Schools and robot clubs keep asking us for a small robot chassis on four omni wheels, one that can slide sideways and turn on the spot. We'd sell it as a kit with motors but no electronics. Buyers add their own controller, drivers and batteries. I expect about 2,000 a year. It's a cheap product, so cost matters a lot.

It has to carry 0.5 kg, batteries included, and do at least 0.5 m/s forwards and sideways with that on board. Supply is 6 V, and it mustn't draw more than 7.2 W even with every motor stalled. It runs on smooth indoor floors, but it will climb the odd cable and stand on two wheels for a moment. Driving straight, it must pass a 220 mm gate, and it must turn inside a 250 mm circle. Keep the bare chassis under 75 mm tall and 500 g, with 12 mm of clearance underneath. A battery pack of 60 x 35 x 30 mm has to fit inside. People will bolt on boards with M3 screws at all sorts of hole spacings, and I'd like them not to drill. A teacher should be able to swap a wheel or a motor with hand tools.

We're a small sheet and plastics shop. There's money for small moulds, but not for one the size of the whole chassis. Assembly is by hand at a bench, and I don't want glue in it.

---

**What half a kilo does to four wheels**

I expect the chassis to weigh 490 g, so 0.99 kg or 9.7 N stands on the floor. That is 2.4 N a wheel on four wheels. Four rigid wheels rock on anything uneven, so on a cable two of them carry 4.9 N each. This second case is the hardest on the shafts.

For drag I allow 0.5 N, mostly roller friction. On a diagonal course only two wheels drive, and each needs 0.5 / 2 x 30 = 8 N mm. Accelerating at 1 m/s² raises that to (0.99 + 0.5) / 2 x 30 = 22 N mm.

**Axles on the diagonals**

With the axles along and across the chassis, two wheels push it forward at rim speed, and it is at least 222 mm wide. That misses the gate. With the axles at 45 degrees all four wheels push, the chassis runs √2 faster than the rims, and the width falls to 193 mm. The front and sides also stay free for sensors.

**Wheel and motor together**

A 60 mm wheel at 140 rpm has a rim speed of 0.44 m/s, so the chassis does 0.62 m/s unloaded. A 48 mm wheel at the same speed gives 0.498 m/s, already short, and it would leave only 10 mm under the screws.

The motor is an N20 unit with a 103:1 spur gearbox, 10 g, drawing 0.3 A stalled. Four take 1.2 A, or 7.2 W at 6 V. I estimate 20 N mm lasting and 70 N mm stalled, against the 8 and 22 needed. The common plastic right-angle gearmotor weighs about 30 g. Four of those bring the chassis to 570 g.

The motors lie on top of the lower deck. Hung beneath it, they would lift that deck to 39 mm. A 30 mm battery space, the upper deck, and the board strips with their spacers and screw heads then make 82.4 mm.

**The wheel hangs on the gearbox shaft**

The outer rollers run 32.9 mm from the gearbox face. On four wheels the shaft bends with 2.43 x 32.9, less 0.6 N of wheel weight at 25.8 mm, which is about 65 N mm. The gearmotor is rated for 10 N at 10 mm, or 100 N mm. On two wheels it is 144 N mm. The D section (Z = 2.0 mm³) then sees 72 MPa, and the front bush 32 N / (3 x 1.7) = 6 MPa. Plain steel stands about 200 MPa in rotating bending, so the D section bears that. The shaft's 0.8 mm tail is worse off: it takes 28 N in the 0.6 mm middle plate, which is 59 MPa of pressure and about 190 MPa of bending at its shoulder. That isn't shown to hold, and the bush and the plate would wear if it lasted.

A separate axle with its own bearing would cure this. Its coupling, about 15 mm long, takes room from the turning circle or the battery space, and adds cost four times over. I keep the overhang only if the gearmotor's maker confirms 144 N mm for short spells, and that is still open.

**Two rows so that the floor always meets rubber**

One row of five rollers leaves gaps in which the wheel drops 1.3 mm onto its arm tips, and these do not roll sideways. Two rows, 36 degrees apart, fill each other's gaps. Each barrel follows the 60 mm circle over about 33 of its 36 degrees, and the rest costs about 0.01 mm of drop.

A roller is a PA6 core with a TPE tread moulded over it, turning on a 2 mm steel pin. With 4.9 N in the middle of a 19 mm span the pin sees 23 N mm / 0.785 mm³ = 29 MPa. At 80,000 rollers a year moulding is the only sensible process, and moulding the tread in place avoids glue.

**A wheel that comes apart along its pins**

The pins lie in half grooves between a centre body and two plates. Each joint therefore opens flat, and no cross hole has to be moulded. All three are PA6 stars with five arms a row, cored to walls of about 1.8 mm. Five M2 screws a side pull into nuts pressed into the body. The nuts face the other row's windows, so they go in straight from outside. The same windows let the mould form the backs of the arms without slides.

**From a D shaft into nylon**

At stall, 70 N mm on the flat of a 3 mm D shaft gives about 35 MPa at the edge, over 7.2 mm of length less a set screw's hole. Nylon would creep under constant reversing, and it is a poor thread for a set screw. So a brass hub nut takes the shaft and an M2.5 set screw, and a nylon flange is moulded round its hexagon. The torque leaves the hexagon at 2 to 3 MPa at the edges of its flats. Three tapping screws join the flange to the inner plate.

The flange closes the end of the bore, and that floor stops on the shaft's tip. The hub then stands 1 mm clear of the motor screws without any setting.

**Holding the motor without squeezing it**

The gearbox is open and would bind if clamped. An ABS hood covers it, and two M1.6 screws hold the gearbox's own face threads to the hood's front wall. The motor's tail rests on the deck. The wheel lifts the front with about 4.6 N, or 10 N on two wheels, and two M3 screws through ears hold that down. Two pegs in the deck aim the axle. The hood is small enough for our mould budget, and it keeps dust off the gears from above.

**Decks from the laser**

Two octagons, 145 mm across and 4 mm thick, stand 35 mm apart on brass posts. A mould that size is ruled out, and the laser makes both patterns from one sheet. Aluminium would put bare metal beside the solder tabs and the buyers' boards, so I use acrylic. Under 5 N in the middle the slotted upper deck sees less than 1 MPa across its width (5 x 147 / 4 over about 210 mm³). A single bar between two cross slots that takes it all sees about 2 MPa (5 x 54 / 8 over 17 mm³).

Slots 3.6 mm wide pass M3 screws. A board can slide along a slot, but across them it has to suit the slots' places, 10 mm apart within each group. Hole spacings that do not match may find only two screws.

So two strips of the same sheet, 124 x 12 mm with a slot along each, bolt across the deck's long slots on 3 mm spacers. They can stand 12 to 96 mm apart, and each end slides by itself, so a strip may also lie aslant. A board is screwed to the strips first, with its nuts or screw heads in the 3 mm beneath, and they then go onto the deck. For that the strips' own screws must stay in reach. Between their heads a board has 105 mm with the strips up to 56 mm apart, but only 65 mm with them 96 mm apart. A longer board goes on last. Its screws then stand up through the strips, each held by a nut with a washer on top, which carry the board clear of the heads, and second nuts hold it down. With all 5 N in its middle one strip sees 6 MPa (5 x 111 / 4 over 22 mm³). The price is some laser time, the spacers and a few more screws.

**Leads**

The motors' solder tabs point to the middle. With bare tabs a teacher would need a soldering iron to swap a motor. So we solder two 120 mm leads with a small plug to each gearmotor, spares included, and they go up through a 17 mm hole. The mating sockets lie in the kit for the buyer's drivers. This adds a little cost four times over. No lead crosses a turning joint.

**Putting it together, and taking it apart**

The wheels are built first: nuts into the body, five rollers and a plate, then the other side, then the hub. Each motor is screwed into its hood, the hood goes onto the lower deck, and the wheel slides on and is locked. Posts and upper deck, with the strips already on it, come last. Screws that need locking have dry patches or lock nuts, because liquid thread lock crazes acrylic and ABS.

A wheel comes off with one 1.3 mm key. For a motor, the plugs are pulled, and the wheel and the upper deck come off too, then two screws and nuts and the two gearbox screws.

**Check against the brief**

- Payload 0.5 kg: met with the load near the middle and four wheels down, 65 of 100 N mm. On two wheels 144 N mm is over the lasting rating, so long running on uneven floors will wear the bushes. Before release this needs the maker's word or a separate axle.
- Climbing a cable: to be tested at full load.
- Speed 0.5 m/s: 0.62 unloaded and about 0.57 loaded, forwards and sideways alike, on estimated torque. To be tested.
- 6 V and 7.2 W: exactly at the limit with 0.3 A a motor, so not shown for motors that draw more than nominal. The order must make 0.3 A the maximum at stall.
- Gate 220 mm: met, 193 mm.
- Turning circle 250 mm: met, 226 mm.
- Height 75 mm: met, 73.4 mm over the screw heads on the board strips.
- Mass 500 g: 490 g estimated, with the board strips and about 1 g of leads and plug a motor. Acrylic 0.25 mm too thick would use up the rest, so the sheet must be ordered to a closer limit than that, and the chassis is to be weighed.
- Clearance 12 mm: met, 16 mm under the clamp screws' ends.
- Battery pack: met, 35 mm between the decks and 56 mm of free floor between the motors' tabs.
- Boards without drilling: met with the two strips, for holes in two rows 12 to 96 mm apart. A board that covers the strips' own screws takes a second nut and a washer at each hole.
- Hand tools: met for a wheel, with a 1.3 mm key. Met for a motor, which unplugs and also takes screwdrivers and a 5.5 mm spanner.
- No large mould, no glue, assembly by hand: met. The largest moulding is the centre body, about 57 mm across, and the joints are screwed, slid, pressed, overmoulded or soldered.
- Cost: not costed. Forty overmoulded rollers a kit are the item to watch. Parts, moulds and bench time have to be priced before release.

One more weak spot: 3.2 mm of acrylic lies between each corner hole and the diagonal edge. Level with the octagon's corners the holes would leave only 1.8 mm. A hard knock on a post can still crack it. A knock test has to settle this, and if the deck cracks, the holes move inward.

The model that follows leaves out the motors' leads, plugs and sockets.

design.py (build123d, millimetres) builds the pieces and their assembly, and ends with product, the parts list, where each made piece names the folder of its shop programs. Its other words: bodies: what moves as one, the first standing still; joins: how the copies of a body hold; joints: a tree, each at 0 in the pose drawn; couples: gears, screws, belts and cables; rolls: how it runs on the floor; cables: drawn only; order: each copy with the way it comes from, and how far; show: about six seconds of the product at work; along: threaded on before the wire is fixed; carries: the load of its use; yearly: how many are made in a year; spec: the ratings, loads, sizes and flows of such a product; drives: what moves each axis; tools: tool points with their payload; tolerances: datums, sizes and fits that matter, by piece. Part 1 of 2:

FILE: design.py
"""Holonomic chassis kit: two acrylic decks on brass posts, four N20 gearmotors and four double-row omni wheels."""

import math

from build123d import *


# Layout
WHEEL_D = 60
AXLE_Z = WHEEL_D / 2
HUB_FACE_R = 80  # from the centre line to a wheel's hub flange
OUTER_FACE_R = 111  # from the centre line to a wheel's outer face
CORNERS = {"front right": (315, 51), "rear right": (45, 22), "rear left": (135, 34), "front left": (225, 28)}  # bearing of the axle, angle at which the wheel stands

# Mouldings
DRAFT, SHUT_OFF = 1, 4  # degrees on walls, and where the mould's halves meet
ROOT_R, LEAD_IN = 0.45, 0.4

# Decks
DECK_AF = 145  # across the sides without a wheel
DECK_SIDE = 61  # length of those sides
DECK_T = 4
DECK_CORNER_R = 1
M3_CLEAR = 3.4
POST_OUT, POST_ASIDE = 67.5, 28.5  # a corner hole, from the centre
CABLE_HOLE_D = 17
SIDE_HOLE_D, SIDE_HOLE_R = 6.4, 66
SLOT_W, SLOT_PITCH = 3.6, 10  # slots pass M3 screws
CROSS_SLOT_L, CROSS_SLOT_FIRST, CROSS_SLOTS = 54, 17.7, 5
LONG_SLOT_FIRST, LONG_SLOT_L = 35.3, (100, 80, 60)
SHORT_SLOT_L, SHORT_SLOT_X, SHORT_SLOT_Y = 8, 24.3, 47.5  # in the lower deck

# Board strips, cut from the decks' sheet and bolted across the upper deck's long slots
STRIP_L, STRIP_W, STRIP_SLOT_L = 124, 12, 116
STRIP_Y = 24.5  # they slide, and stand here for a board with holes 49 apart
STRIP_SPACER_D, STRIP_SPACER_BORE, STRIP_SPACER_H = 6, 3.2, 3  # leaves room for M3 nuts or heads beneath

# Post: M3 female-female standoff
POST_L, POST_AF = 35, 4.7
POST_THREAD_L = 8
M3, M3_PITCH = 3, 0.5

# Gearmotor: N20, 12 x 10 section, 38 long overall
MOTOR_W, MOTOR_H = 12, 10
GEARBOX_L, CAN_L, CAP_T, TAB_L = 9, 13.8, 1.2, 3
SHAFT_D, SHAFT_L, SHAFT_FLAT, SHAFT_CHAMFER = 3, 11, 1, 0.3
BUSH_D, BUSH_H = 4, 0.7
GEAR_PLATES = ((0, 1), (-5, 0.6), (-8.2, 0.8))  # front face and thickness of each plate
GEAR_PLATE_R, GEAR_POST_D, GEAR_POST_AT = 0.5, 2.2, (4.6, -3.6)
FACE_THREAD_D, FACE_THREAD_PITCH, FACE_THREAD_X = 1.6, 0.35, 4.5  # the two M1.6 threads of an N20 face
MODULE = 0.15
STAGES = ((12, 36), (11, 37), (13, 35), (10, 38))  # teeth of pinion and wheel from the rotor on, 103 to 1
PINION_Z = ((-8.1, -7.5), (-7.5, -6.7), (-6.7, -5.7), (-5.8, -1.1))
WHEEL_Z = ((-8.1, -7.5), (-7.3, -6.7), (-6.5, -5.8), (-3.1, -1.1))
PINION_HOLE_D = 2.4  # where a pinion passes a plate
LAY_R, LAY_ANGLE = MODULE * sum(STAGES[0]) / 2, 34  # the pin of the first and third cluster
SPINDLE_D, SPINDLE_PLAY = 0.8, 0.04  # rotor shaft, gear pin and tail of the output shaft
CAN_WALL, MAGNET_T, MAGNET_L = 0.5, 1.5, 8.5
ROTOR_D, ROTOR_L, ROTOR_Z, COMMUTATOR_D = 7.6, 6.5, -11.5, 2
WINDING, POLE_GAP, END_BUSH_D, END_BUSH_L = (2, 3, 8.5), 1, 5, 1.2
CAN_RIB_X, CAN_RIB_L, CAN_RIB_W, CAN_RIB_DEPTH = 1.6, 4.5, 0.7, 0.2
TAB_X, TAB_W, TAB_T, TAB_EYE_D = 4, 1.6, 0.3, 0.8  # solder tabs
LEAF_Z, LEAF_W, LEAF_T = 2, 1, 0.15  # brush leaves, from the end cap
LUG_W, LUG_L = 2, 1.3
MOTOR_RPM = 140

# Motor clamp
CLAMP_FRONT_R = 72.5  # from the centre line
CLAMP_L, CLAMP_W, CLAMP_WALL = 18, 15.6, 1.7
CLAMP_EDGE_R, CLAMP_CORNER_R = 0.5, 0.8
CLAMP_FRONT_T, CLAMP_NOTCH_W, FACE_HOLE_D = 1.5, 4.2, 1.8  # the gearbox is screwed to the front wall, with its boss in the notch
LAND_W, LAND_H, LAND_Z = 3.4, 0.15, 3.5  # the gearbox's two seats on that wall
CLAMP_REAR_T, CLAMP_PLAY, CLAMP_HEADROOM = 1, 0.1, 0.2  # the rear arch, and the room beside and above the motor
PEG_D, PEG_L, PEG_BACK, PEG_Y = 3.2, 2, 5, 6.1  # a half-round peg under each side wall aims the axle, with 0.2 of play in the deck
EAR_BACK, EAR_Y, EAR_D, EAR_T, EAR_EDGE_R = 14, 12, 7, 3, 0.4
EAR_ROOT_R = 0.6

# Roller
ROLLERS = 5  # in each of the two rows
ROLLER_STEP = 360 / ROLLERS
ROLLER_D, TREAD_L, TREAD_EDGE_R = 13.4, 18, 0.6
SEAM_W, SEAM_H = 0.3, 0.08
DIMPLE_D, DIMPLE_DEPTH, DIMPLE_AT = 1.8, 0.15, 2.5  # the round mould mark beside the seam
PIN_D, PIN_L = 2, 24
CORE_D, CORE_L, CORE_BORE, CORE_COLLAR_D, CORE_COLLAR_W = 7, 18.6, 2.2, 8.6, 2

# Wheel
RIM_R, RIM_HALF, RIM_EDGE_R = 28.7, 1.7, 0.5
PLATE_T, PLATE_FLAT_R = 7.1, 12.5  # the rows lie twice this thickness apart
ARM_ROOT_R, ARM_BACK_R, ARM_RUN_OUT = 17.8, 45, 0.4  # the crowned backs of the body's arms
WINDOW_W, WINDOW_FLOOR, WINDOW_CORNER, WINDOW_CORNER_R = 19, 16.1, 17.5, 0.3
CENTRE_HOLE_D, CENTRE_EDGE_R = 4.6, 0.3
SCREW_R, SCREW_SEAT, M2_CLEAR, HEAD_POCKET_D = 24.6, 2.3, 2.3, 4.3
NUT_SEAT, NUT_POCKET_AF, NUT_MOUTH_AF = 1.7, 4.1, 4.5  # keeps an ISO 4032 M2 nut from turning, and widens below it as a lead-in
NUT_RIB_D, NUT_RIB_AF = 1, 3.7  # three crush ribs grip the nut, which is 3.82 to 4 across flats
GROOVE_D, GROOVE_L = 2.1, 24.4
WALL, WEB_T, RIB_T, POCKET_R, POCKET_CORNER_R = 1.8, 2, 1, 20.6, 0.8  # coring of the mouldings
PILOT_D, PILOT_H, PILOT_PLAY = 7.2, 1.5, 0.2  # centres each plate in the body
BOSS_D = 26  # on the inner plate

# Hub flange
FLANGE_D, FLANGE_T = 23, 1.5
COLLAR_D, COLLAR_H, COLLAR_ROOT_R = 13.6, 1.2, 0.3  # it stops short of the set screw
FLANGE_SCREWS, FLANGE_SCREW_R = 3, 9
SPIGOT_H, SPIGOT_END_PLAY, TAPPING_PILOT_D, TAPPING_BOSS_D = 3, 0.3, 1.5, 4.4

# Hub nut
HUB_AF, HUB_HEX_D, HUB_HEX_L = 9.525, 10.5, 3  # 3/8 inch hexagon bar with its corners turned off
HUB_NECK_D, HUB_NECK_L, HUB_ROOT_R = 8, 5.2, 0.2
BORE_PLAY, BORE_MOUTH_D = 0.04, 3.6  # D bore for the N20 shaft, and its countersink
HUB_GAP = 1  # from the seated hub to the heads of the motor screws
SET_SCREW_D, SET_SCREW_PITCH, SET_SCREW_L, SET_SCREW_AT = 2.5, 0.45, 3, 2.1  # it bears on the shaft's flat, takes up the play and keeps the wheel on

# Bought fasteners: thread, head or flats, height
PAN_HEADS = {1.6: (3.2, 1.3), 2: (4, 1.6), 3: (5.6, 2.4)}  # ISO 7045
NUTS = {2: (4, 1.6), 3: (5.5, 2.4)}  # hexagons of ISO 4032 and ISO 10511
LOCK_RING_D, LOCK_NUT_H = (5.2, 4.4), 4  # the M3 lock nuts under the deck
M2, TAPPING_HEAD, TAPPING_POINT, SET_SCREW_KEY = 2, (3.8, 1.66), 1.6, 1.3
WHEEL_SCREW_L, DECK_SCREW_L, CLAMP_SCREW_L, STRIP_SCREW_L, TAPPING_L = 6, 8, 12, 16, 8
MOTOR_SCREW_L = 3  # enters the gearbox by the 1.5 that it allows

# Places that follow
LOWER_TOP = AXLE_Z - MOTOR_H / 2
UPPER_TOP = LOWER_TOP + POST_L + DECK_T
STRIP_TOP = UPPER_TOP + STRIP_SPACER_H + DECK_T
MOTOR_R = CLAMP_FRONT_R - CLAMP_FRONT_T
CLAMP_ROOM_H = MOTOR_H + CLAMP_HEADROOM
EAR_R = CLAMP_FRONT_R - EAR_BACK
PIN_R = (WHEEL_D - ROLLER_D) / 2
WHEEL_MID_R = OUTER_FACE_R - 2 * PLATE_T
INNER_SEAT_R = WHEEL_MID_R - PLATE_T
BOSS_TOP = INNER_SEAT_R - HUB_FACE_R - FLANGE_T
HUB_L = HUB_NECK_L + HUB_HEX_L
HUB_MOUTH_R = CLAMP_FRONT_R + PAN_HEADS[FACE_THREAD_D][1] + HUB_GAP
HUB_DEPTH = MOTOR_R + SHAFT_L - HUB_MOUTH_R  # to the floor on which the shaft's tip stops
HUB_IN_FLANGE = Pos(0, 0, HUB_FACE_R + FLANGE_T - HUB_MOUTH_R) * Rot(180, 0, 0)
PLATE_RING_R = (PILOT_D + PILOT_PLAY) / 2
CAN_END = -GEARBOX_L - CAN_L
UP = (Align.CENTER, Align.CENTER, Align.MIN)
DOWN = (Align.CENTER, Align.CENTER, Align.MAX)


def polar(radius, angle):
    return radius * math.cos(math.radians(angle)), radius * math.sin(math.radians(angle))


def quarter_turns(x, y):
    return [(x, y), (-y, x), (-x, -y), (y, -x)]


def beside_axles(radius, aside):
    return [tuple(Vector(radius, side * aside).rotate(Axis.Z, bearing))[:2] for bearing, _ in CORNERS.values() for side in (1, -1)]


def drafted(sketch, height, angle=DRAFT):
    """A sketch on z = 0, extruded upward and narrowing by the draft."""
    with BuildPart() as prism:
        extrude(sketch, amount=height, dir=(0, 0, 1))
        draft(prism.faces() - prism.faces().filter_by(Plane.XY), Plane.XY, angle)
    return prism.part


DECK_OUTLINE = [p for pair in zip(quarter_turns(DECK_AF / 2, -DECK_SIDE / 2), quarter_turns(DECK_AF / 2, DECK_SIDE / 2)) for p in pair]
POSTS = quarter_turns(POST_OUT, -POST_ASIDE)
CORNER_HOLES = POSTS + quarter_turns(POST_OUT, POST_ASIDE)
CLAMP_HOLES = beside_axles(EAR_R, EAR_Y)
PEG_HOLES = beside_axles(CLAMP_FRONT_R - PEG_BACK, PEG_Y)  # under the clamps
SIDE_HOLES = quarter_turns(SIDE_HOLE_R, 0)
# Slots: x, y, length, direction
UPPER_SLOTS = [(0, side * (CROSS_SLOT_FIRST + k * SLOT_PITCH), CROSS_SLOT_L, 0) for side in (1, -1) for k in range(CROSS_SLOTS)]
UPPER_SLOTS += [(side * (LONG_SLOT_FIRST + k * SLOT_PITCH), 0, length, 90) for side in (1, -1) for k, length in enumerate(LONG_SLOT_L)]
LOWER_SLOTS = [(sx * SHORT_SLOT_X, sy * SHORT_SLOT_Y, SHORT_SLOT_L, 90) for sy in (1, -1) for sx in (1, -1)]
UPPER_HOLES = [(CABLE_HOLE_D, [(0, 0)]), (SIDE_HOLE_D, SIDE_HOLES), (M3_CLEAR, CORNER_HOLES)]
LOWER_HOLES = [(M3_CLEAR, CLAMP_HOLES), (M3_CLEAR, PEG_HOLES), (M3_CLEAR, CORNER_HOLES)]
STRIP_SCREWS = [(sx * (LONG_SLOT_FIRST + 2 * SLOT_PITCH), sy * STRIP_Y) for sy in (1, -1) for sx in (1, -1)]  # in the outermost long slots


# ---------------------------------------------------------------- frame


def deck(holes, slots):
    with BuildPart() as plate:
        with BuildSketch() as outline:
            Polygon(*DECK_OUTLINE, align=None)
            fillet(outline.vertices(), DECK_CORNER_R)
            for diameter, places in holes:
                with Locations(*places):
                    Circle(diameter / 2, mode=Mode.SUBTRACT)
            for x, y, length, direction in slots:
                with Locations((x, y)):
                    SlotOverall(length, SLOT_W, rotation=direction, mode=Mode.SUBTRACT)
        extrude(amount=DECK_T)
    return plate.part


def make_lower_deck():
    return deck(LOWER_HOLES, LOWER_SLOTS)


def make_upper_deck():
    return deck(UPPER_HOLES, UPPER_SLOTS)


def make_board_strip():
    """Takes a board's screws anywhere along its slot, and its own two screws as well."""
    with BuildPart() as strip:
        with BuildSketch():
            RectangleRounded(STRIP_L, STRIP_W, DECK_CORNER_R)
            SlotOverall(STRIP_SLOT_L, SLOT_W, mode=Mode.SUBTRACT)
        extrude(amount=DECK_T)
    return strip.part


def arch(radius):
    """An opening round the motor's axis, whose sides lean out down to the deck."""
    across, up = polar(radius, SHUT_OFF)
    spring = MOTOR_H / 2 + up
    foot = across + spring * math.tan(math.radians(SHUT_OFF))
    with BuildSketch() as opening:
        with BuildLine():
            Polyline((-across, spring), (-foot, 0), (foot, 0), (across, spring))
            ThreePointArc((across, spring), (0, MOTOR_H / 2 + radius), (-across, spring))
        make_face()
        Rectangle(CLAMP_W, CLAMP_ROOM_H, align=(Align.CENTER, Align.MIN), mode=Mode.INTERSECT)
    return opening.sketch


def clamp_hollow():
    """The room for the gearmotor under the clamp, with a lead-in below and an arch at the rear."""
    seat_w, lean = MOTOR_W + 2 * CLAMP_PLAY, MOTOR_H * math.tan(math.radians(DRAFT / 2))
    front, rear, foot_w = LAND_H - CLAMP_FRONT_T, CLAMP_REAR_T - CLAMP_L, seat_w + 2 * lean
    mouth = arch(seat_w / 2 + CLAMP_PLAY)
    with BuildPart() as hollow:
        with BuildSketch():
            with Locations((front, 0)):
                Rectangle(front - rear, foot_w, align=(Align.MAX, Align.CENTER))
        extrude(amount=CLAMP_ROOM_H, taper=DRAFT / 2)
        fillet(hollow.edges().group_by(Axis.Z)[-1].filter_by(Axis.X), CLAMP_EDGE_R)
        with BuildSketch():
            with Locations((front + LEAD_IN / 2, 0)):
                Rectangle(front + LEAD_IN / 2 - rear, foot_w + 2 * LEAD_IN, align=(Align.MAX, Align.CENTER))
        extrude(amount=2 * LEAD_IN, taper=45)
        # The gearbox seats on a land without draft behind each screw
        with Locations(*[(-CLAMP_FRONT_T, y, LAND_Z) for y in (FACE_THREAD_X, -FACE_THREAD_X)]):
            Box(CLAMP_FRONT_T, LAND_W, MOTOR_H, align=(Align.MIN, Align.CENTER, Align.MIN), mode=Mode.SUBTRACT)
        extrude(Plane.YZ.offset(rear + 2 * lean) * mouth, amount=-3 * CLAMP_REAR_T)
    return hollow.part


def clamp_peg():
    """Round outside, and flat where the gearmotor passes on its way in."""
    with BuildPart() as peg:
        with Locations((-PEG_BACK, PEG_Y)):
            Cylinder(PEG_D / 2, PEG_L, align=DOWN)
        chamfer(peg.edges().group_by(Axis.Z)[0], LEAD_IN / 2)
        split(bisect_by=Plane.XZ.offset(-MOTOR_W / 2 - 2 * CLAMP_PLAY - LEAD_IN), keep=Keep.BOTTOM)
    return peg.part


def make_motor_clamp():
    """Hood over an N20 gearbox, 12 x 10, which is screwed to its front wall. Its foot lies on z = 0, its front on x = 0."""
    hollow, notch, peg = clamp_hollow(), arch(CLAMP_NOTCH_W / 2), clamp_peg()
    with BuildPart() as clamp:
        Box(CLAMP_L, CLAMP_W, MOTOR_H + CLAMP_WALL, align=(Align.MAX, Align.CENTER, Align.MIN))
        draft([*clamp.faces().filter_by(Axis.Y), clamp.faces().sort_by(Axis.X)[0]], Plane.XY, DRAFT / 2)
        fillet(clamp.edges() - clamp.edges().filter_by(Plane.XY), CLAMP_CORNER_R)
        fillet(clamp.edges().group_by(Axis.Z)[-1], CLAMP_EDGE_R)
        with BuildPart() as ears:
            with BuildSketch():
                with Locations((-EAR_BACK, 0)):
                    SlotCenterToCenter(2 * EAR_Y, EAR_D, rotation=90)
            extrude(amount=EAR_T, taper=DRAFT)
            fillet(ears.edges().group_by(Axis.Z)[-1], EAR_EDGE_R)
        ear_roots = clamp.edges().filter_by(Axis.X).filter_by_position(Axis.Z, EAR_T, EAR_T).filter_by_position(Axis.Y, -CLAMP_W / 2, CLAMP_W / 2)
        fillet(ear_roots, EAR_ROOT_R)
        add(hollow, mode=Mode.SUBTRACT)
        extrude(Plane.YZ * notch, amount=-2 * CLAMP_FRONT_T, mode=Mode.SUBTRACT)
        with BuildSketch(Plane.YZ):
            with Locations((FACE_THREAD_X, MOTOR_H / 2), (-FACE_THREAD_X, MOTOR_H / 2)):
                Circle(FACE_HOLE_D / 2)
        extrude(amount=-CLAMP_FRONT_T, mode=Mode.SUBTRACT)
        with Locations((-EAR_BACK, EAR_Y), (-EAR_BACK, -EAR_Y)):
            Cylinder(M3_CLEAR / 2, EAR_T, align=UP, mode=Mode.SUBTRACT)
        add(peg)
        mirror(peg, about=Plane.XZ)
    return clamp.part


# ---------------------------------------------------------------- wheel
# A row's two halves meet on z = 0 of a plate. An arm points along +x, the windows lie between the arms.


def window_sketch():
    with BuildSketch() as window:
        with BuildLine():
            corner, mouth = (WINDOW_CORNER, WINDOW_W / 2), (WHEEL_D, WINDOW_W / 2)
            Polyline(corner, mouth, (mouth[0], -mouth[1]), (corner[0], -corner[1]))
            ThreePointArc((corner[0], -corner[1]), (WINDOW_FLOOR, 0), corner)
        make_face()
        fillet(window.vertices().group_by(Axis.X)[0], WINDOW_CORNER_R)
    return window.sketch


def star_sketch(radius, inset):
    """The five-armed outline, with its windows widened by inset."""
    window = offset(window_sketch(), inset) if inset else window_sketch()
    with BuildSketch() as star:
        Circle(radius)
        with PolarLocations(0, ROLLERS, ROLLER_STEP / 2):
            add(window, mode=Mode.SUBTRACT)
    return star.sketch


def floor_edge(core, edge):
    """True where a pocket's side wall meets its floor."""
    rises = sorted(face.normal_at(edge @ 0.5).Z for face in core.faces() if edge in face.edges())
    return 0 < rises[0] < 0.1 and rises[-1] > 0.5


def pockets(ring_r, room, bosses=()):
    """Five cored pockets between the hub ring, the ribs, the screw bosses and the window walls. They open on z = 0 and reach as deep as room."""
    star = star_sketch(POCKET_R, WALL)
    with BuildSketch() as mouths:
        add(star)
        Circle(ring_r, mode=Mode.SUBTRACT)
        with PolarLocations(0, ROLLERS, ROLLER_STEP / 2):
            Rectangle(RIM_R, RIB_T, align=(Align.MIN, Align.CENTER), mode=Mode.SUBTRACT)
        for place in bosses:
            with Locations(place):
                Circle(TAPPING_BOSS_D / 2, mode=Mode.SUBTRACT)
        corners = [v for v in mouths.vertices() if abs(v.Y) > 0.01 and not WINDOW_FLOOR < math.hypot(v.X, v.Y) < POCKET_R - 0.01]
        fillet(corners, POCKET_CORNER_R)
    cores = [(drafted(mouth, PLATE_T + 1) & room).solid() for mouth in mouths.faces()]
    return [fillet([e for e in core.edges() if floor_edge(core, e)], ROOT_R) for core in cores]


def dome(wall):
    """A plate's outside, flat in the middle and crowned toward the rim, less a wall."""
    with BuildPart() as crown:
        with BuildSketch(Plane.XZ) as section:
            with BuildLine():
                rim = (RIM_R - RIM_HALF * math.tan(math.radians(DRAFT)), RIM_HALF)
                Polyline(rim, (RIM_R, 0), (RIM_R, -PLATE_T), (0, -PLATE_T), (0, PLATE_T), (PLATE_FLAT_R, PLATE_T))
                TangentArc((PLATE_FLAT_R, PLATE_T), rim, tangent=(1, 0))
            make_face()
            fillet(section.vertices().sort_by_distance((*rim, 0))[0], RIM_EDGE_R)
        revolve(axis=Axis.Z)
    return Pos(0, 0, -wall) * crown.part


def pin_grooves():
    with BuildPart() as grooves:
        with PolarLocations(PIN_R, ROLLERS, ROLLER_STEP / 2):
            Cylinder(GROOVE_D / 2, GROOVE_L, rotation=(90, 0, 0))
    return grooves.part


def taper_bore(diameter, z0, z1):
    """A cored hole of that diameter at z0, which widens toward z1 by half the draft."""
    wide = diameter / 2 + abs(z1 - z0) * math.tan(math.radians(DRAFT / 2))
    return Solid.make_cone(diameter / 2, wide, abs(z1 - z0), Plane((0, 0, z0), z_dir=(0, 0, z1 - z0)))


def wheel_plate(coring):
    """What both plates share: the crowned star, cored from its hidden side, with its pilot, pin grooves and sunk screw holes."""
    star, crown, grooves = drafted(star_sketch(RIM_R + 1, 0), PLATE_T + 1), dome(0), pin_grooves()
    with BuildPart() as plate:
        add(star)
        add(crown, mode=Mode.INTERSECT)
        add(coring, mode=Mode.SUBTRACT)
        add(grooves, mode=Mode.SUBTRACT)
        Cylinder(PILOT_D / 2, PILOT_H, align=DOWN)
        chamfer(plate.edges().group_by(Axis.Z)[0], LEAD_IN)
        add(taper_bore(CENTRE_HOLE_D, PLATE_T, -PILOT_H), mode=Mode.SUBTRACT)
        with PolarLocations(SCREW_R, ROLLERS):
            Cylinder(M2_CLEAR / 2, SCREW_SEAT, align=UP, mode=Mode.SUBTRACT)
            with Locations((0, 0, SCREW_SEAT)):
                Cylinder(HEAD_POCKET_D / 2, PLATE_T, align=UP, mode=Mode.SUBTRACT)
    return plate.part


def make_outer_plate():
    plate = wheel_plate(pockets(PLATE_RING_R, dome(WALL)))
    with BuildPart() as outer:
        add(plate)
        fillet(outer.edges().sort_by_distance((0, 0, PLATE_T))[0], CENTRE_EDGE_R)
    return outer.part


FLANGE_HOLES = [polar(FLANGE_SCREW_R, k * 360 / FLANGE_SCREWS) for k in range(FLANGE_SCREWS)]
RECESS_FLOOR = BOSS_TOP - SPIGOT_H - SPIGOT_END_PLAY


def make_inner_plate():
    """Carries the hub flange on its boss, with a recess for the flange's spigot and pilot holes for its screws."""
    under_recess = taper_bore(COLLAR_D + 2 * WALL, RECESS_FLOOR - WALL, PLATE_T)
    plate = wheel_plate([core - under_recess for core in pockets(PLATE_RING_R, dome(WALL), FLANGE_HOLES)])
    with BuildPart() as inner:
        add(plate)
        with Locations((0, 0, BOSS_TOP)):
            Cylinder(BOSS_D / 2, BOSS_TOP - PLATE_T + WALL / 2, align=DOWN)
        add(taper_bore(COLLAR_D + PILOT_PLAY, RECESS_FLOOR, BOSS_TOP), mode=Mode.SUBTRACT)
        with Locations(*FLANGE_HOLES):
            add(taper_bore(TAPPING_PILOT_D, BOSS_TOP, 0), mode=Mode.SUBTRACT)
    return inner.part


def shaft_sketch(play=0):
    """Section of the D shaft, or of a bore with that play round it. The flat looks to +y."""
    with BuildSketch() as section:
        Circle((SHAFT_D + play) / 2)
        with Locations((0, SHAFT_FLAT + play / 2)):
            Rectangle(2 * SHAFT_D, SHAFT_D, align=(Align.CENTER, Align.MIN), mode=Mode.SUBTRACT)
    return section.sketch


def hub_outside():
    """Neck and hexagon. In the moulded flange, the hexagon's flats carry the torque and its two ends the end loads."""
    neck, corner = HUB_NECK_D / 2, HUB_HEX_D / 2
    with BuildPart() as blank:
        with BuildSketch(Plane.XZ) as section:
            Polygon((0, 0), (neck - LEAD_IN, 0), (neck, LEAD_IN), (neck, HUB_NECK_L), (corner, HUB_NECK_L), (corner, HUB_L), (0, HUB_L), align=None)
            fillet(section.vertices().sort_by_distance((neck, HUB_NECK_L, 0))[0], HUB_ROOT_R)
        revolve(axis=Axis.Z)
        with BuildSketch():
            RegularPolygon(HUB_AF / 2, 6, major_radius=False)
        extrude(amount=HUB_L, mode=Mode.INTERSECT)
    return blank.part


def make_hub_nut():
    """Brass insert of the hub flange. Its D bore takes the motor's torque, and its neck is the nut of the set screw."""
    blank, bore = hub_outside(), shaft_sketch(BORE_PLAY)
    with BuildPart() as hub:
        add(blank)
        extrude(bore, amount=HUB_L, mode=Mode.SUBTRACT)
        Cone(BORE_MOUTH_D / 2, 0, BORE_MOUTH_D / 2, align=UP, mode=Mode.SUBTRACT)
        with Locations((0, 0, SET_SCREW_AT)):
            Cylinder(SET_SCREW_D / 2, HUB_NECK_D, rotation=(-90, 0, 0), align=UP, mode=Mode.SUBTRACT)
    return hub.part


def flange_blank():
    """Spigot, flange and collar. It seats on z = 0, with its spigot below and its collar above."""
    with BuildPart() as flange:
        Cylinder(COLLAR_D / 2, SPIGOT_H, align=DOWN)
        chamfer(flange.edges().group_by(Axis.Z)[0], LEAD_IN)
        with BuildSketch():
            Circle(FLANGE_D / 2)
            with Locations(*FLANGE_HOLES):
                Circle(M2_CLEAR / 2, mode=Mode.SUBTRACT)
        extrude(amount=FLANGE_T)
        with BuildSketch(Plane.XY.offset(FLANGE_T)):
            Circle(COLLAR_D / 2)
        extrude(amount=COLLAR_H, taper=DRAFT)
        fillet(flange.edges().filter_by_position(Axis.Z, FLANGE_T, FLANGE_T).sort_by_distance((0, 0, 0))[0], COLLAR_ROOT_R)
    return flange.part


def make_hub_flange():
    """Moulded round the hub nut. It fills the end of the nut's bore, and that floor stops on the shaft's tip."""
    blank, insert, floor = flange_blank(), HUB_IN_FLANGE * hub_outside(), HUB_IN_FLANGE * Pos(0, 0, HUB_DEPTH) * shaft_sketch(BORE_PLAY)
    with BuildPart() as flange:
        add(blank)
        add(insert, mode=Mode.SUBTRACT)
        extrude(floor, amount=HUB_L - HUB_DEPTH, dir=(0, 0, -1))
    return flange.part


def arm_back():
    """All that lies above the sloping backs of one row's arms in the centre body."""
    root, tip = (ARM_ROOT_R, 0), (RIM_R + ARM_RUN_OUT, PLATE_T - RIM_HALF + ARM_RUN_OUT / 2)
    with BuildPart() as above:
        with BuildSketch(Plane.XZ):
            with BuildLine():
                Polyline(tip, (tip[0], 2 * PLATE_T), (0, 2 * PLATE_T), (0, 0), root)
                RadiusArc(root, tip, -ARM_BACK_R)
            make_face()
        revolve(axis=Axis.Z)
    return above.part


def nut_pocket():
    """Opens downward from the nut's seat on z = 0. Its mouth is widened, and three ribs with ramps grip the nut."""
    nut_h, flare = NUTS[M2][1], (NUT_MOUTH_AF - NUT_POCKET_AF) / 2
    with BuildPart() as trap:
        with BuildSketch(Plane.XY.offset(-nut_h)):
            RegularPolygon(NUT_MOUTH_AF / 2, 6, major_radius=False, rotation=30)
        extrude(amount=nut_h + NUT_SEAT - PLATE_T)
        chamfer(trap.edges().group_by(Axis.Z)[-1], flare)
        with BuildSketch():
            RegularPolygon(NUT_POCKET_AF / 2, 6, major_radius=False, rotation=30)
        extrude(amount=-nut_h)
        with PolarLocations((NUT_RIB_AF + NUT_RIB_D) / 2, 3, 60):
            Cylinder(NUT_RIB_D / 2, nut_h - LEAD_IN, align=DOWN, mode=Mode.SUBTRACT)
            with Locations((0, 0, LEAD_IN - nut_h)):
                Cone(NUT_RIB_D / 4, NUT_RIB_D / 2, LEAD_IN, align=DOWN, mode=Mode.SUBTRACT)
    return trap.part


def nut_pockets():
    pocket = nut_pocket()
    with BuildPart() as traps:
        with Locations((0, 0, PLATE_T - NUT_SEAT)):
            with PolarLocations(SCREW_R, ROLLERS):
                add(pocket)
    return traps.part


OTHER_ROW = Rot(0, 0, ROLLER_STEP / 2) * Rot(180, 0, 0)


def half_body():
    """The side of the centre body that carries one row, from the wheel's middle on z = 0 up to the plate's seat."""
    lean = PLATE_T * math.tan(math.radians(DRAFT))
    seat = Plane.XY.offset(PLATE_T)
    into_seat = Pos(0, 0, PLATE_T) * Rot(180, 0, 0)
    star, back = drafted(star_sketch(RIM_R + lean, -lean), PLATE_T), arm_back()
    coring = [into_seat * core for core in pockets(PILOT_D / 2 + WALL, dome(WEB_T / 2))]
    grooves, nuts = into_seat * pin_grooves(), nut_pockets()
    with BuildPart() as half:
        add(star)
        add(back, mode=Mode.INTERSECT)
        add([*coring, grooves, nuts], mode=Mode.SUBTRACT)
        with Locations(seat):
            with PolarLocations(SCREW_R, ROLLERS):
                Cylinder(M2_CLEAR / 2, NUT_SEAT, align=DOWN, mode=Mode.SUBTRACT)
        add(taper_bore(PILOT_D + PILOT_PLAY / 2, 0, PLATE_T), mode=Mode.SUBTRACT)
    return half.part


def make_centre_body():
    """Two half stars back to back, half a step apart. It is alike from both sides."""
    halves = [half_body(), OTHER_ROW * half_body()]
    with BuildPart() as body:
        add(halves)
    return body.part


def core_profile():
    """Outside of half a roller core, from its middle to its end."""
    lean = math.tan(math.radians(DRAFT))
    return [(CORE_COLLAR_D / 2, 0), (CORE_COLLAR_D / 2, CORE_COLLAR_W / 2), (CORE_D / 2 + (CORE_L - CORE_COLLAR_W) / 2 * lean, CORE_COLLAR_W / 2), (CORE_D / 2, CORE_L / 2)]


def core_bore_profile():
    """Half of its bore, likewise: drafted, and countersunk at the end."""
    mouth = CORE_BORE / 2 + CORE_L / 2 * math.tan(math.radians(DRAFT / 2))
    return [(CORE_BORE / 2, 0), (mouth, CORE_L / 2 - LEAD_IN), (mouth + LEAD_IN, CORE_L / 2)]


def make_roller_core():
    """Bearing sleeve with a collar that keys the tread. Its ends stand proud as thrust faces."""
    with BuildPart() as core:
        with BuildSketch(Plane.XZ):
            Polygon(*core_profile(), *reversed(core_bore_profile()), align=None)
            mirror(about=Plane.XZ)
        revolve(axis=Axis.Z)
    return core.part


def make_roller_tread():
    """Barrel whose outline follows the rolling circle, with the mould's seam round its middle and a round mark beside it."""
    def radius(z):
        return math.sqrt((WHEEL_D / 2) ** 2 - z ** 2) - PIN_R

    with BuildPart() as tread:
        with BuildSketch(Plane.XZ) as section:
            with BuildLine():
                seam, end = (radius(SEAM_W / 2), SEAM_W / 2), (radius(TREAD_L / 2), TREAD_L / 2)
                Polyline(end, (0, TREAD_L / 2), (0, 0), (ROLLER_D / 2 + SEAM_H, 0), seam)
                RadiusArc(seam, end, -WHEEL_D / 2)
            make_face()
            fillet(section.vertices().sort_by_distance((*end, 0))[0], TREAD_EDGE_R)
            Polygon((0, 0), *core_profile(), (0, CORE_L / 2), align=None, mode=Mode.SUBTRACT)
            mirror(about=Plane.XZ)
        revolve(axis=Axis.Z)
        ball = (DIMPLE_D ** 2 / 4 + DIMPLE_DEPTH ** 2) / (2 * DIMPLE_DEPTH)
        with Locations((0, radius(DIMPLE_AT) + ball - DIMPLE_DEPTH, DIMPLE_AT)):
            Sphere(ball, mode=Mode.SUBTRACT)
    return tread.part


# ---------------------------------------------------------------- gearmotor, bought as one unit
# The gearbox's face lies on z = 0, the shaft points to +z, the width lies along x.


def gear(teeth, span, on_pin=False):
    """Spur gear between two heights. A gear on the motor's axis turns a tooth to +x, one on the pin turns a gap to -x."""
    root = MODULE * (teeth / 2 - 1.25)
    with BuildPart() as spur:
        with BuildSketch(Plane.XY.offset(span[0])):
            Circle(root)
            with PolarLocations(root - MODULE / 4, teeth, 180 + 180 / teeth if on_pin else 0):
                Trapezoid(2 * MODULE, 2.3 * MODULE, 70, rotation=-90, align=(Align.CENTER, Align.MIN))
        extrude(amount=span[1] - span[0])
    return spur.part


def can_sketch(inset=0):
    with BuildSketch() as outline:
        Circle(MOTOR_W / 2 - inset)
        Rectangle(MOTOR_W + 1, MOTOR_H - 2 * inset, mode=Mode.INTERSECT)
    return outline.sketch


def make_gearbox_frame():
    """Three brass plates on two posts, with the pin of two cluster gears. The output shaft runs in the front bush and the middle plate."""
    front, middle, rear = GEAR_PLATES
    holes = {front: [(SHAFT_D + SPINDLE_PLAY, (0, 0)), (FACE_THREAD_D, (FACE_THREAD_X, 0)), (FACE_THREAD_D, (-FACE_THREAD_X, 0))],
             middle: [(SPINDLE_D + SPINDLE_PLAY, (0, 0)), (PINION_HOLE_D, polar(LAY_R, LAY_ANGLE))],
             rear: [(PINION_HOLE_D, (0, 0))]}
    with BuildPart() as frame:
        for top, thickness in GEAR_PLATES:
            with BuildSketch(Plane.XY.offset(top)):
                RectangleRounded(MOTOR_W, MOTOR_H, GEAR_PLATE_R)
                for diameter, place in holes[top, thickness]:
                    with Locations(place):
                        Circle(diameter / 2, mode=Mode.SUBTRACT)
            extrude(amount=-thickness)
        with Locations(GEAR_POST_AT, (-GEAR_POST_AT[0], -GEAR_POST_AT[1])):
            Cylinder(GEAR_POST_D / 2, GEARBOX_L, align=DOWN)
        with Locations(polar(LAY_R, LAY_ANGLE)):
            Cylinder(SPINDLE_D / 2, GEARBOX_L, align=DOWN)
        with BuildSketch():
            Circle(BUSH_D / 2)
            Circle((SHAFT_D + SPINDLE_PLAY) / 2, mode=Mode.SUBTRACT)
        extrude(amount=BUSH_H)
    return frame.part


def cluster(stage):
    """The wheel of one stage with the pinion of the next."""
    on_pin = stage % 2 == 0
    parts = [gear(STAGES[stage][1], WHEEL_Z[stage], on_pin), gear(STAGES[stage + 1][0], PINION_Z[stage + 1], on_pin)]
    with BuildPart() as pair:
        add(parts)
        Cylinder((SPINDLE_D + SPINDLE_PLAY) / 2, GEARBOX_L, align=DOWN, mode=Mode.SUBTRACT)
    return pair.part


def make_first_cluster():
    return cluster(0)


def make_second_cluster():
    return cluster(1)


def make_third_cluster():
    return cluster(2)


def make_output_shaft():
    """D shaft with the last gear. Its tail runs in the middle plate and carries the second cluster."""
    wheel = gear(STAGES[-1][1], WHEEL_Z[-1])
    shoulder = GEAR_PLATES[1][0] + SPINDLE_PLAY
    with BuildPart() as shaft:
        with Locations((0, 0, shoulder)):
            Cylinder(SHAFT_D / 2, SHAFT_L - shoulder, align=UP)
        chamfer(shaft.edges().group_by(Axis.Z)[-1], SHAFT_CHAMFER)
        Cylinder(SPINDLE_D / 2, -WHEEL_Z[1][0], align=DOWN)
        add(wheel)
        with Locations((0, SHAFT_FLAT, 2 * BUSH_H)):
            Box(SHAFT_D, SHAFT_D, SHAFT_L, align=(Align.CENTER, Align.MIN, Align.MIN), mode=Mode.SUBTRACT)
    return shaft.part


def cap_lugs():
    """Four lugs of the end cap, which lie in notches of the can."""
    outside, inside = can_sketch(), can_sketch(CAN_WALL)
    with BuildPart() as lugs:
        with BuildSketch(Plane.XY.offset(CAN_END)):
            Rectangle(2 * MOTOR_W, LUG_W)
            Rectangle(LUG_W, 2 * MOTOR_H)
            add(outside, mode=Mode.INTERSECT)
            add(inside, mode=Mode.SUBTRACT)
        extrude(amount=LUG_L)
    return lugs.part


def make_motor_can():
    """Drawn steel can with its two magnets and front bush."""
    outside, inside, notches = can_sketch(), can_sketch(CAN_WALL), cap_lugs()
    front = Plane.XY.offset(-GEARBOX_L)
    with BuildPart() as can:
        extrude(front * outside, amount=-CAN_L)
        extrude(front.offset(-CAN_WALL) * inside, amount=-CAN_L, mode=Mode.SUBTRACT)
        add(notches, mode=Mode.SUBTRACT)
        with BuildSketch(Plane.XY.offset(ROTOR_Z - ROTOR_L / 2)):
            add(inside)
            Circle(MOTOR_W / 2 - CAN_WALL - MAGNET_T, mode=Mode.SUBTRACT)
            Rectangle(MOTOR_W / 3, MOTOR_H, mode=Mode.SUBTRACT)
        extrude(amount=MAGNET_L / 2, both=True)
        with Locations(front):
            Cylinder(BUSH_D / 2, END_BUSH_L, align=DOWN)
            Cylinder((SPINDLE_D + SPINDLE_PLAY) / 2, END_BUSH_L, align=DOWN, mode=Mode.SUBTRACT)
        for side in (1, -1):  # pressed ribs that space the magnets
            with BuildSketch(Plane.XZ.offset(side * MOTOR_H / 2)):
                with Locations((CAN_RIB_X, ROTOR_Z - ROTOR_L / 2), (-CAN_RIB_X, ROTOR_Z - ROTOR_L / 2)):
                    SlotOverall(CAN_RIB_L, CAN_RIB_W, rotation=90)
            extrude(amount=-side * CAN_RIB_DEPTH, mode=Mode.SUBTRACT)
    return can.part


def make_motor_rotor():
    """Three wound poles and the commutator on the shaft that carries the pinion."""
    pinion = gear(STAGES[0][0], PINION_Z[0])
    with BuildPart() as rotor:
        with BuildSketch(Plane.XY.offset(ROTOR_Z)):
            Circle(ROTOR_D / 2)
            with PolarLocations(ROTOR_D / 2, 3, 60):
                Rectangle(ROTOR_D / 2, POLE_GAP, mode=Mode.SUBTRACT)
        extrude(amount=-ROTOR_L)
        with Locations((0, 0, ROTOR_Z - ROTOR_L / 2)):
            with PolarLocations(ROTOR_D / 4, 3):
                Box(*WINDING)
        with Locations((0, 0, CAN_END + 0.1)):
            Cylinder(COMMUTATOR_D / 2, ROTOR_Z - ROTOR_L - CAN_END, align=UP)
        with Locations((0, 0, PINION_Z[0][1])):
            Cylinder(SPINDLE_D / 2, PINION_Z[0][1] - CAN_END + CAP_T, align=DOWN)
        add(pinion)
    return rotor.part


def make_motor_brush():
    """Solder tab and the leaf that lies on the commutator."""
    on, root = COMMUTATOR_D / 2, TAB_X - TAB_T / 2
    with BuildPart() as brush:
        with Locations((TAB_X, 0, CAN_END + LEAF_Z)):
            Box(TAB_T, TAB_W, LEAF_Z + CAP_T + TAB_L, align=DOWN)
        with BuildSketch(Plane.XY.offset(CAN_END + LEAF_Z)):
            Polygon((TAB_X, TAB_W / 2), (TAB_X, on + LEAF_T), (-on, on + LEAF_T), (-on, on), (root, on), (root, TAB_W / 2), align=None)
        extrude(amount=-LEAF_W)
        with Locations((TAB_X, 0, CAN_END - CAP_T - TAB_L + TAB_W / 2)):
            Cylinder(TAB_EYE_D / 2, TAB_W, rotation=(0, 90, 0), mode=Mode.SUBTRACT)
    return brush.part


def make_motor_end_cap():
    outside, lugs = can_sketch(), cap_lugs()
    with BuildPart() as cap:
        extrude(Plane.XY.offset(CAN_END) * outside, amount=-CAP_T)
        add(lugs)
        with Locations((0, 0, CAN_END - CAP_T)):
            Cylinder(END_BUSH_D / 2, END_BUSH_L, align=DOWN)
        with Locations((0, 0, CAN_END)):
            Cylinder((SPINDLE_D + SPINDLE_PLAY) / 2, CAP_T + END_BUSH_L, align=DOWN, mode=Mode.SUBTRACT)
            with Locations((TAB_X, 0), (-TAB_X, 0)):
                Box(TAB_T, TAB_W, CAP_T, align=DOWN, mode=Mode.SUBTRACT)
    return cap.part


# ---------------------------------------------------------------- standard parts


def pan_screw(thread, length, head, point=None):
    head_d, head_h = head
    with BuildPart() as screw:
        Cylinder(head_d / 2, head_h, align=UP)
        fillet(screw.edges().group_by(Axis.Z)[-1], 0.55 * head_h)
        Cylinder(thread / 2, length, align=DOWN)
        if point:
            with Locations((0, 0, -length)):
                Cylinder(thread / 2, point, align=UP, mode=Mode.SUBTRACT)
                Cone(0.1 * thread, thread / 2, point, align=UP)
        else:
            chamfer(screw.edges().group_by(Axis.Z)[0], 0.12 * thread)
        with BuildSketch(Plane.XY.offset(head_h)):  # cross recess
            Rectangle(thread, thread / 4)
            Rectangle(thread / 4, thread)
        extrude(amount=-0.6 * head_h, mode=Mode.SUBTRACT)
    return screw.part


def hexagon(flats, height):
    with BuildPart() as bar:
        Cylinder(0.59 * flats, height, align=UP)
        chamfer(bar.edges().filter_by(GeomType.CIRCLE), 0.08 * flats)
        with BuildSketch():
            RegularPolygon(flats / 2, 6, major_radius=False)
        extrude(amount=height, mode=Mode.INTERSECT)
    return bar.part


def hex_nut(thread):
    blank = hexagon(*NUTS[thread])
    with BuildPart() as nut:
        add(blank)
        Cylinder(thread / 2, NUTS[thread][1], align=UP, mode=Mode.SUBTRACT)
    return nut.part


def make_post():
    blank = hexagon(POST_AF, POST_L)
    with BuildPart() as post:
        add(blank)
        with Locations((0, 0, 0), (0, 0, POST_L - POST_THREAD_L)):
            Cylinder(M3 / 2, POST_THREAD_L, align=UP, mode=Mode.SUBTRACT)
    return post.part


def make_deck_screw():
    return pan_screw(M3, DECK_SCREW_L, PAN_HEADS[M3])


def make_clamp_screw():
    return pan_screw(M3, CLAMP_SCREW_L, PAN_HEADS[M3])


def make_strip_screw():
    return pan_screw(M3, STRIP_SCREW_L, PAN_HEADS[M3])


def make_strip_spacer():
    with BuildPart() as spacer:
        Cylinder(STRIP_SPACER_D / 2, STRIP_SPACER_H, align=UP)
        Cylinder(STRIP_SPACER_BORE / 2, STRIP_SPACER_H, align=UP, mode=Mode.SUBTRACT)
    return spacer.part


def make_motor_screw():
    return pan_screw(FACE_THREAD_D, MOTOR_SCREW_L, PAN_HEADS[FACE_THREAD_D])


def make_wheel_screw():
    return pan_screw(M2, WHEEL_SCREW_L, PAN_HEADS[M2])


def make_flange_screw():
    return pan_screw(M2, TAPPING_L, TAPPING_HEAD, TAPPING_POINT)


def make_clamp_nut():
    plain, height = hex_nut(M3), NUTS[M3][1]
    with BuildPart() as nut:
        add(plain)
        with Locations((0, 0, height)):
            Cone(LOCK_RING_D[0] / 2, LOCK_RING_D[1] / 2, LOCK_NUT_H - height, align=UP)
        Cylinder(M3 / 2, LOCK_NUT_H, align=UP, mode=Mode.SUBTRACT)
    return nut.part


def make_wheel_nut():
    return hex_nut(M2)


def make_set_screw():
    with BuildPart() as screw:
        Cylinder(SET_SCREW_D / 2, SET_SCREW_L, align=DOWN)
        chamfer(screw.edges().group_by(Axis.Z)[0], 0.12 * SET_SCREW_D)
        with BuildSketch():
            RegularPolygon(SET_SCREW_KEY / 2, 6, major_radius=False)
        extrude(amount=-0.4 * SET_SCREW_L, mode=Mode.SUBTRACT)
    return screw.part


def make_roller_pin():
    with BuildPart() as pin:
        Cylinder(PIN_D / 2, PIN_L, align=UP)
        chamfer(pin.edges().filter_by(GeomType.CIRCLE), 0.2)
    return pin.part


# ---------------------------------------------------------------- places


def axle(bearing, radius):
    """On an axle, that far from the centre line: z points outward, y up."""
    return Rot(0, 0, bearing) * Pos(radius, 0, AXLE_Z) * Plane.YZ.location


CLAMPS = [Rot(0, 0, bearing) * Pos(CLAMP_FRONT_R, 0, LOWER_TOP) for bearing, _ in CORNERS.values()]
MOTORS = [axle(bearing, MOTOR_R) for bearing, _ in CORNERS.values()]
WHEELS = [axle(bearing, WHEEL_MID_R) * Rot(0, 0, stands) for bearing, stands in CORNERS.values()]
ROWS = [wheel * side * Pos(0, 0, PLATE_T) for wheel in WHEELS for side in (Location(), OTHER_ROW)]
ARMS = [row * Rot(0, 0, k * ROLLER_STEP) * Pos(SCREW_R, 0, 0) for row in ROWS for k in range(ROLLERS)]
ROLLER_PLACES = [row * Rot(0, 0, (k + 0.5) * ROLLER_STEP) * Pos(PIN_R, 0, 0) * Rot(90, 0, 0) for row in ROWS for k in range(ROLLERS)]
FLANGES = [row * Pos(0, 0, BOSS_TOP) for row in ROWS[1::2]]
SHAFT_ANGLES = [stands + ROLLER_STEP / 2 for _, stands in CORNERS.values()]
HUBS = [flange * HUB_IN_FLANGE for flange in FLANGES]
LAY_PIN = Pos(*polar(LAY_R, LAY_ANGLE))


def gear_places(stage):
    """The rotor (stage 0) or a cluster in each gearmotor, turned so that its teeth mesh."""
    ratio = math.prod(-wheel / pinion for pinion, wheel in STAGES[stage:])
    on_pin = stage % 2
    return [motor * (LAY_PIN if on_pin else Location()) * Rot(0, 0, LAY_ANGLE + (angle - LAY_ANGLE) * ratio) for motor, angle in zip(MOTORS, SHAFT_ANGLES)]

if __name__ == "__main__":
    board_strip, strip_spacer, strip_screw = make_board_strip(), make_strip_spacer(), make_strip_screw()
    post, deck_screw, clamp, clamp_screw, clamp_nut = make_post(), make_deck_screw(), make_motor_clamp(), make_clamp_screw(), make_clamp_nut()
    frame, can, cap, brush, rotor, shaft = make_gearbox_frame(), make_motor_can(), make_motor_end_cap(), make_motor_brush(), make_motor_rotor(), make_output_shaft()
    first, second, third = make_first_cluster(), make_second_cluster(), make_third_cluster()
    body, outer, inner, hub, set_screw = make_centre_body(), make_outer_plate(), make_inner_plate(), make_hub_nut(), make_set_screw()
    flange, flange_screw, motor_screw = make_hub_flange(), make_flange_screw(), make_motor_screw()
    core, tread, pin, wheel_screw, wheel_nut = make_roller_core(), make_roller_tread(), make_roller_pin(), make_wheel_screw(), make_wheel_nut()
    assembly = Compound(children=[
        Pos(0, 0, LOWER_TOP - DECK_T) * make_lower_deck(),  # Lower deck-1
        Pos(0, 0, UPPER_TOP - DECK_T) * make_upper_deck(),  # Upper deck-1
        *[Pos(x, y, LOWER_TOP) * post for x, y in POSTS],  # Post
        *[Pos(x, y, LOWER_TOP - DECK_T) * Rot(180, 0, 0) * deck_screw for x, y in POSTS],  # Deck screw, locking patch
        *[Pos(x, y, UPPER_TOP) * deck_screw for x, y in POSTS],  # Deck screw, locking patch
        *[place * clamp for place in CLAMPS],  # Motor clamp
        *[Pos(x, y, LOWER_TOP + EAR_T) * clamp_screw for x, y in CLAMP_HOLES],  # Clamp screw
        *[Pos(x, y, LOWER_TOP - DECK_T) * Rot(180, 0, 0) * clamp_nut for x, y in CLAMP_HOLES],  # Clamp nut
        *[Pos(x, y, UPPER_TOP - DECK_T) * Rot(180, 0, 0) * clamp_nut for x, y in STRIP_SCREWS],  # Clamp nut
        *[Pos(x, y, UPPER_TOP) * strip_spacer for x, y in STRIP_SCREWS],  # Strip spacer
        *[Pos(0, side * STRIP_Y, STRIP_TOP - DECK_T) * board_strip for side in (1, -1)],  # Board strip
        *[Pos(x, y, STRIP_TOP) * strip_screw for x, y in STRIP_SCREWS],  # Strip screw
        *[motor * Pos(side * FACE_THREAD_X, 0, CLAMP_FRONT_T) * motor_screw for motor in MOTORS for side in (1, -1)],  # Motor screw, locking patch
        *[motor * frame for motor in MOTORS],  # Gearbox frame
        *[motor * can for motor in MOTORS],  # Motor can
        *[motor * cap for motor in MOTORS],  # Motor end cap
        *[motor * Rot(0, 0, side) * brush for motor in MOTORS for side in (0, 180)],  # Motor brush
        *[place * rotor for place in gear_places(0)],  # Motor rotor
        *[place * first for place in gear_places(1)],  # First cluster
        *[place * second for place in gear_places(2)],  # Second cluster
        *[place * third for place in gear_places(3)],  # Third cluster
        *[motor * Rot(0, 0, angle) * shaft for motor, angle in zip(MOTORS, SHAFT_ANGLES)],  # Output shaft
        *[place * hub for place in HUBS],  # Hub nut
        *[place * Pos(0, SHAFT_FLAT + SET_SCREW_L, SET_SCREW_AT) * Rot(-90, 0, 0) * set_screw for place in HUBS],  # Set screw, locking patch
        *[place * flange for place in FLANGES],  # Hub flange
        *[place * Pos(x, y, FLANGE_T) * flange_screw for place in FLANGES for x, y in FLANGE_HOLES],  # Flange screw
        *[wheel * body for wheel in WHEELS],  # Centre body
        *[row * outer for row in ROWS[0::2]],  # Outer plate
        *[row * inner for row in ROWS[1::2]],  # Inner plate
        *[arm * Pos(0, 0, SCREW_SEAT) * wheel_screw for arm in ARMS],  # Wheel screw, locking patch
        *[arm * Pos(0, 0, -NUT_SEAT) * Rot(180, 0, 30) * wheel_nut for arm in ARMS],  # Wheel nut
        *[place * Pos(0, 0, -PIN_L / 2) * pin for place in ROLLER_PLACES],  # Roller pin
        *[place * core for place in ROLLER_PLACES],  # Roller core
        *[place * tread for place in ROLLER_PLACES],  # Roller tread
    ])


# ---------------------------------------------------------------- product

GEARMOTOR = "N20 micro metal gear motor with spur gearbox 103:1, 6 V, 140 rpm, 0.3 A stalled, 3 x 11 D shaft"
MOTOR_CASE = ["Gearbox frame", "Motor can", "Motor end cap"]
GEAR_TRAIN = ["Motor rotor", "First cluster", "Second cluster", "Third cluster", "Output shaft"]
ROLLER_NAMES = [f"{corner} roller {k + 1}" for corner in CORNERS for k in range(2 * ROLLERS)]


def copies(name, first, count):
    return [f"{name}-{first + k}" for k in range(count)]


def in_wheel(name, w):
    """A wheel's ten copies of a piece: five of the outer row, then five of the inner."""
    return copies(name, 2 * ROLLERS * w + 1, 2 * ROLLERS)


def hinge(name, on, place):
    return {"name": name, "type": "hinge", "on": on, "moves": name, "at": list(place.position), "axis": list(place.z_axis.direction)}


def thread(male, d, pitch, start, end):
    return {"male": male, "d": d, "pitch": pitch, "from": start, "to": end}


def drive_to(x):
    """All four wheels drive the chassis along x, and the rollers take the travel along each axle."""
    turns = {name: -math.degrees(x * place.y_axis.direction.X / (ROLLER_D / 2)) / (2 * ROLLERS) for name, place in zip(ROLLER_NAMES, ROLLER_PLACES)}
    return {"roll": x, **turns}


def motor_part(material, finish, grams, **more):
    return {"bought": GEARMOTOR, "material": material, "finish": finish, "grams": grams, **more}


bodies, joints, couples, drives, joins = {"chassis": ["Lower deck-1"]}, [], [], [], []
wheel_groups, motor_groups, motor_steps, wheel_steps = [], [], [], []
for w, corner in enumerate(CORNERS):
    n, wheel_name = w + 1, f"{corner} omni wheel"
    outward = list(WHEELS[w].z_axis.direction)
    inward = [-v for v in outward]
    screws, nuts, pins, cores, treads = (in_wheel(name, w) for name in ("Wheel screw, locking patch", "Wheel nut", "Roller pin", "Roller core", "Roller tread"))
    flange_screws = copies("Flange screw", FLANGE_SCREWS * w + 1, FLANGE_SCREWS)
    bodies[wheel_name] = [f"{name}-{n}" for name in ("Centre body", "Outer plate", "Inner plate", "Hub flange", "Hub nut", "Set screw, locking patch", "Output shaft")] + screws + nuts + pins + flange_screws
    joints.append(hinge(wheel_name, "chassis", WHEELS[w]))
    # The speed is the motor's without load; lasting and stalled torque are estimates for a gearmotor of this size and current.
    drives.append({"joint": wheel_name, "by": [f"Motor can-{n}", f"Motor rotor-{n}"], "rated": 0.02, "peak": 0.07, "speed": 6 * MOTOR_RPM, "brake": False})

    train = [f"{corner} {name.lower()}" for name in GEAR_TRAIN[:-1]] + [wheel_name]
    for stage, (pinion, wheel) in reversed(list(enumerate(STAGES))):
        bodies[train[stage]] = [f"{GEAR_TRAIN[stage]}-{n}"]
        joints.append(hinge(train[stage], "chassis", gear_places(stage)[w] * Pos(0, 0, PINION_Z[stage][0])))
        couples.append({"follows": train[stage], "drive": train[stage + 1], "ratio": -wheel / pinion, "between": [f"{GEAR_TRAIN[stage]}-{n}", f"{GEAR_TRAIN[stage + 1]}-{n}"], "unit": True})

    rollers = ROLLER_NAMES[2 * ROLLERS * w:2 * ROLLERS * (w + 1)]
    for k, name in enumerate(rollers):
        place = ROLLER_PLACES[2 * ROLLERS * w + k]
        along = list(place.z_axis.direction)
        bodies[name] = [cores[k], treads[k]]
        joints.append(hinge(name, wheel_name, place))
        joins.append([treads[k], cores[k], "overmould"])
        # The tread is moulded in place on its core, not slid on
        wheel_groups.append({"group": name, "steps": [{"put": [cores[k]]}, {"put": [treads[k]], "from": along, "travel": PIN_L}, {"put": [pins[k]], "from": along, "travel": PIN_L}]})

    joins.append([f"Hub flange-{n}", f"Hub nut-{n}", "overmould"])
    # The flange is moulded in place round its nut, not slid on
    wheel_groups.append({"group": f"{corner} hub", "steps": [{"put": [f"Hub nut-{n}"]}, {"put": [f"Hub flange-{n}"], "from": inward, "travel": 15}]})
    # All ten nuts are pressed into the bare body, each straight through a window of the other row.
    joins += [[nut, f"Centre body-{n}", "press"] for nut in nuts]
    wheel_groups.append({"group": wheel_name, "steps": [
        {"put": [f"Centre body-{n}"]},
        {"put": nuts[:ROLLERS], "from": inward, "travel": 20},
        {"put": nuts[ROLLERS:], "from": outward, "travel": 20},
        *[{"put": ["@" + name], "from": outward, "travel": 20} for name in rollers[:ROLLERS]],
        {"put": [f"Outer plate-{n}"], "from": outward, "travel": 20},
        {"put": screws[:ROLLERS], "from": outward, "travel": 15},
        *[{"put": ["@" + name], "from": inward, "travel": 25} for name in rollers[ROLLERS:]],
        {"put": [f"Inner plate-{n}"], "from": inward, "travel": 25},
        {"put": screws[ROLLERS:], "from": inward, "travel": 20},
        {"put": [f"@{corner} hub"], "from": inward, "travel": 20},
        {"put": flange_screws, "from": inward, "travel": 20}]})
    # The gearmotor is screwed into its clamp with its underside flush with the clamp's foot, and the two go onto the deck as one.
    motor_groups.append({"group": f"{corner} drive", "steps": [
        {"put": [f"Motor clamp-{n}"]},
        {"put": [f"{name}-{n}" for name in MOTOR_CASE + GEAR_TRAIN] + copies("Motor brush", 2 * w + 1, 2), "path": [[LEAD_IN * v for v in inward], [0, 0, -20]]},
        {"put": copies("Motor screw, locking patch", 2 * w + 1, 2), "from": outward, "travel": 15}]})
    motor_steps += [{"put": [f"@{corner} drive"], "from": [0, 0, 1], "travel": 20},
                    {"put": copies("Clamp screw", 2 * w + 1, 2), "from": [0, 0, 1], "travel": 25},
                    {"put": copies("Clamp nut", 2 * w + 1, 2), "from": [0, 0, -1], "travel": 10}]
    # The wheel slides onto the D shaft until the floor of its bore meets the tip; the set screw then lies over the flat.
    wheel_steps += [{"put": ["@" + wheel_name], "from": outward, "travel": 20}, {"put": [f"Set screw, locking patch-{n}"], "from": list(HUBS[w].y_axis.direction), "travel": 8}]

product = {
    "name": "Four-wheel omni robot chassis",
    "yearly": 2000,
    "pieces": {
        "Lower deck": {"folder": "lower_deck", "material": "acrylic", "finish": "#34333d plastic"},
        "Upper deck": {"folder": "upper_deck", "material": "acrylic", "finish": "#34333d plastic"},
        "Board strip": {"folder": "board_strip", "material": "acrylic", "finish": "#34333d plastic"},
        "Motor clamp": {"folder": "motor_clamp", "material": "ABS", "finish": "#2a8a35 plastic"},
        "Centre body": {"folder": "centre_body", "material": "PA6", "finish": "#e6eef6 plastic"},
        "Outer plate": {"folder": "outer_plate", "material": "PA6", "finish": "#e6eef6 plastic"},
        "Inner plate": {"folder": "inner_plate", "material": "PA6", "finish": "#e6eef6 plastic"},
        "Hub flange": {"folder": "hub_flange", "material": "PA6", "finish": "#e6eef6 plastic"},
        "Roller core": {"folder": "roller_core", "material": "PA6", "finish": "black plastic"},
        "Roller tread": {"folder": "roller_tread", "material": "TPE", "finish": "black rubber"},
        "Hub nut": {"folder": "hub_nut", "material": "brass C360", "finish": "brass",
                    "threads": [thread(False, SET_SCREW_D, SET_SCREW_PITCH, [0, HUB_NECK_D / 2, SET_SCREW_AT], [0, SHAFT_FLAT, SET_SCREW_AT])]},
        "Post": {"bought": "hexagon standoff M3 x 35, female-female, 4.7 across flats, brass", "material": "brass", "finish": "brass", "grams": 4.7,
                 "threads": [thread(False, M3, M3_PITCH, [0, 0, 0], [0, 0, POST_THREAD_L]), thread(False, M3, M3_PITCH, [0, 0, POST_L], [0, 0, POST_L - POST_THREAD_L])]},
        # The locking patches are dry nylon, since liquid thread lock crazes acrylic and ABS.
        "Deck screw, locking patch": {"bought": "ISO7045 M3x8"},
        "Wheel screw, locking patch": {"bought": "ISO7045 M2x6"},
        "Motor screw, locking patch": {"bought": "ISO7045 M1.6x3"},
        "Set screw, locking patch": {"bought": "ISO4026 M2.5x3"},
        "Clamp screw": {"bought": "ISO7045 M3x12"},
        "Strip screw": {"bought": "ISO7045 M3x16"},
        "Strip spacer": {"bought": "round spacer for M3, 3 long, 6 outside, 3.2 inside, polyamide", "material": "PA6", "finish": "black plastic", "grams": 0.07},
        "Clamp nut": {"bought": "ISO10511 M3"},
        "Wheel nut": {"bought": "ISO4032 M2"},
        "Flange screw": {"bought": "TAPPING 2x8"},
        "Roller pin": {"bought": "ISO2338 2x24"},
        "Gearbox frame": motor_part("brass", "brass", 2.45, threads=[thread(False, FACE_THREAD_D, FACE_THREAD_PITCH, [x, 0, 0], [x, 0, -GEAR_PLATES[0][1]]) for x in (FACE_THREAD_X, -FACE_THREAD_X)]),
        "Motor can": motor_part("steel", "zinc steel", 3.6),
        "Motor end cap": motor_part("PA6", "black plastic", 0.2),
        "Motor brush": motor_part("phosphor bronze", "zinc steel", 0.03),
        "Motor rotor": motor_part("steel", "copper", 2.2),
        "First cluster": motor_part("steel", "steel", 0.11),
        "Second cluster": motor_part("steel", "steel", 0.13),
        "Third cluster": motor_part("steel", "steel", 0.15),
        "Output shaft": motor_part("steel", "steel", 1.1),
    },
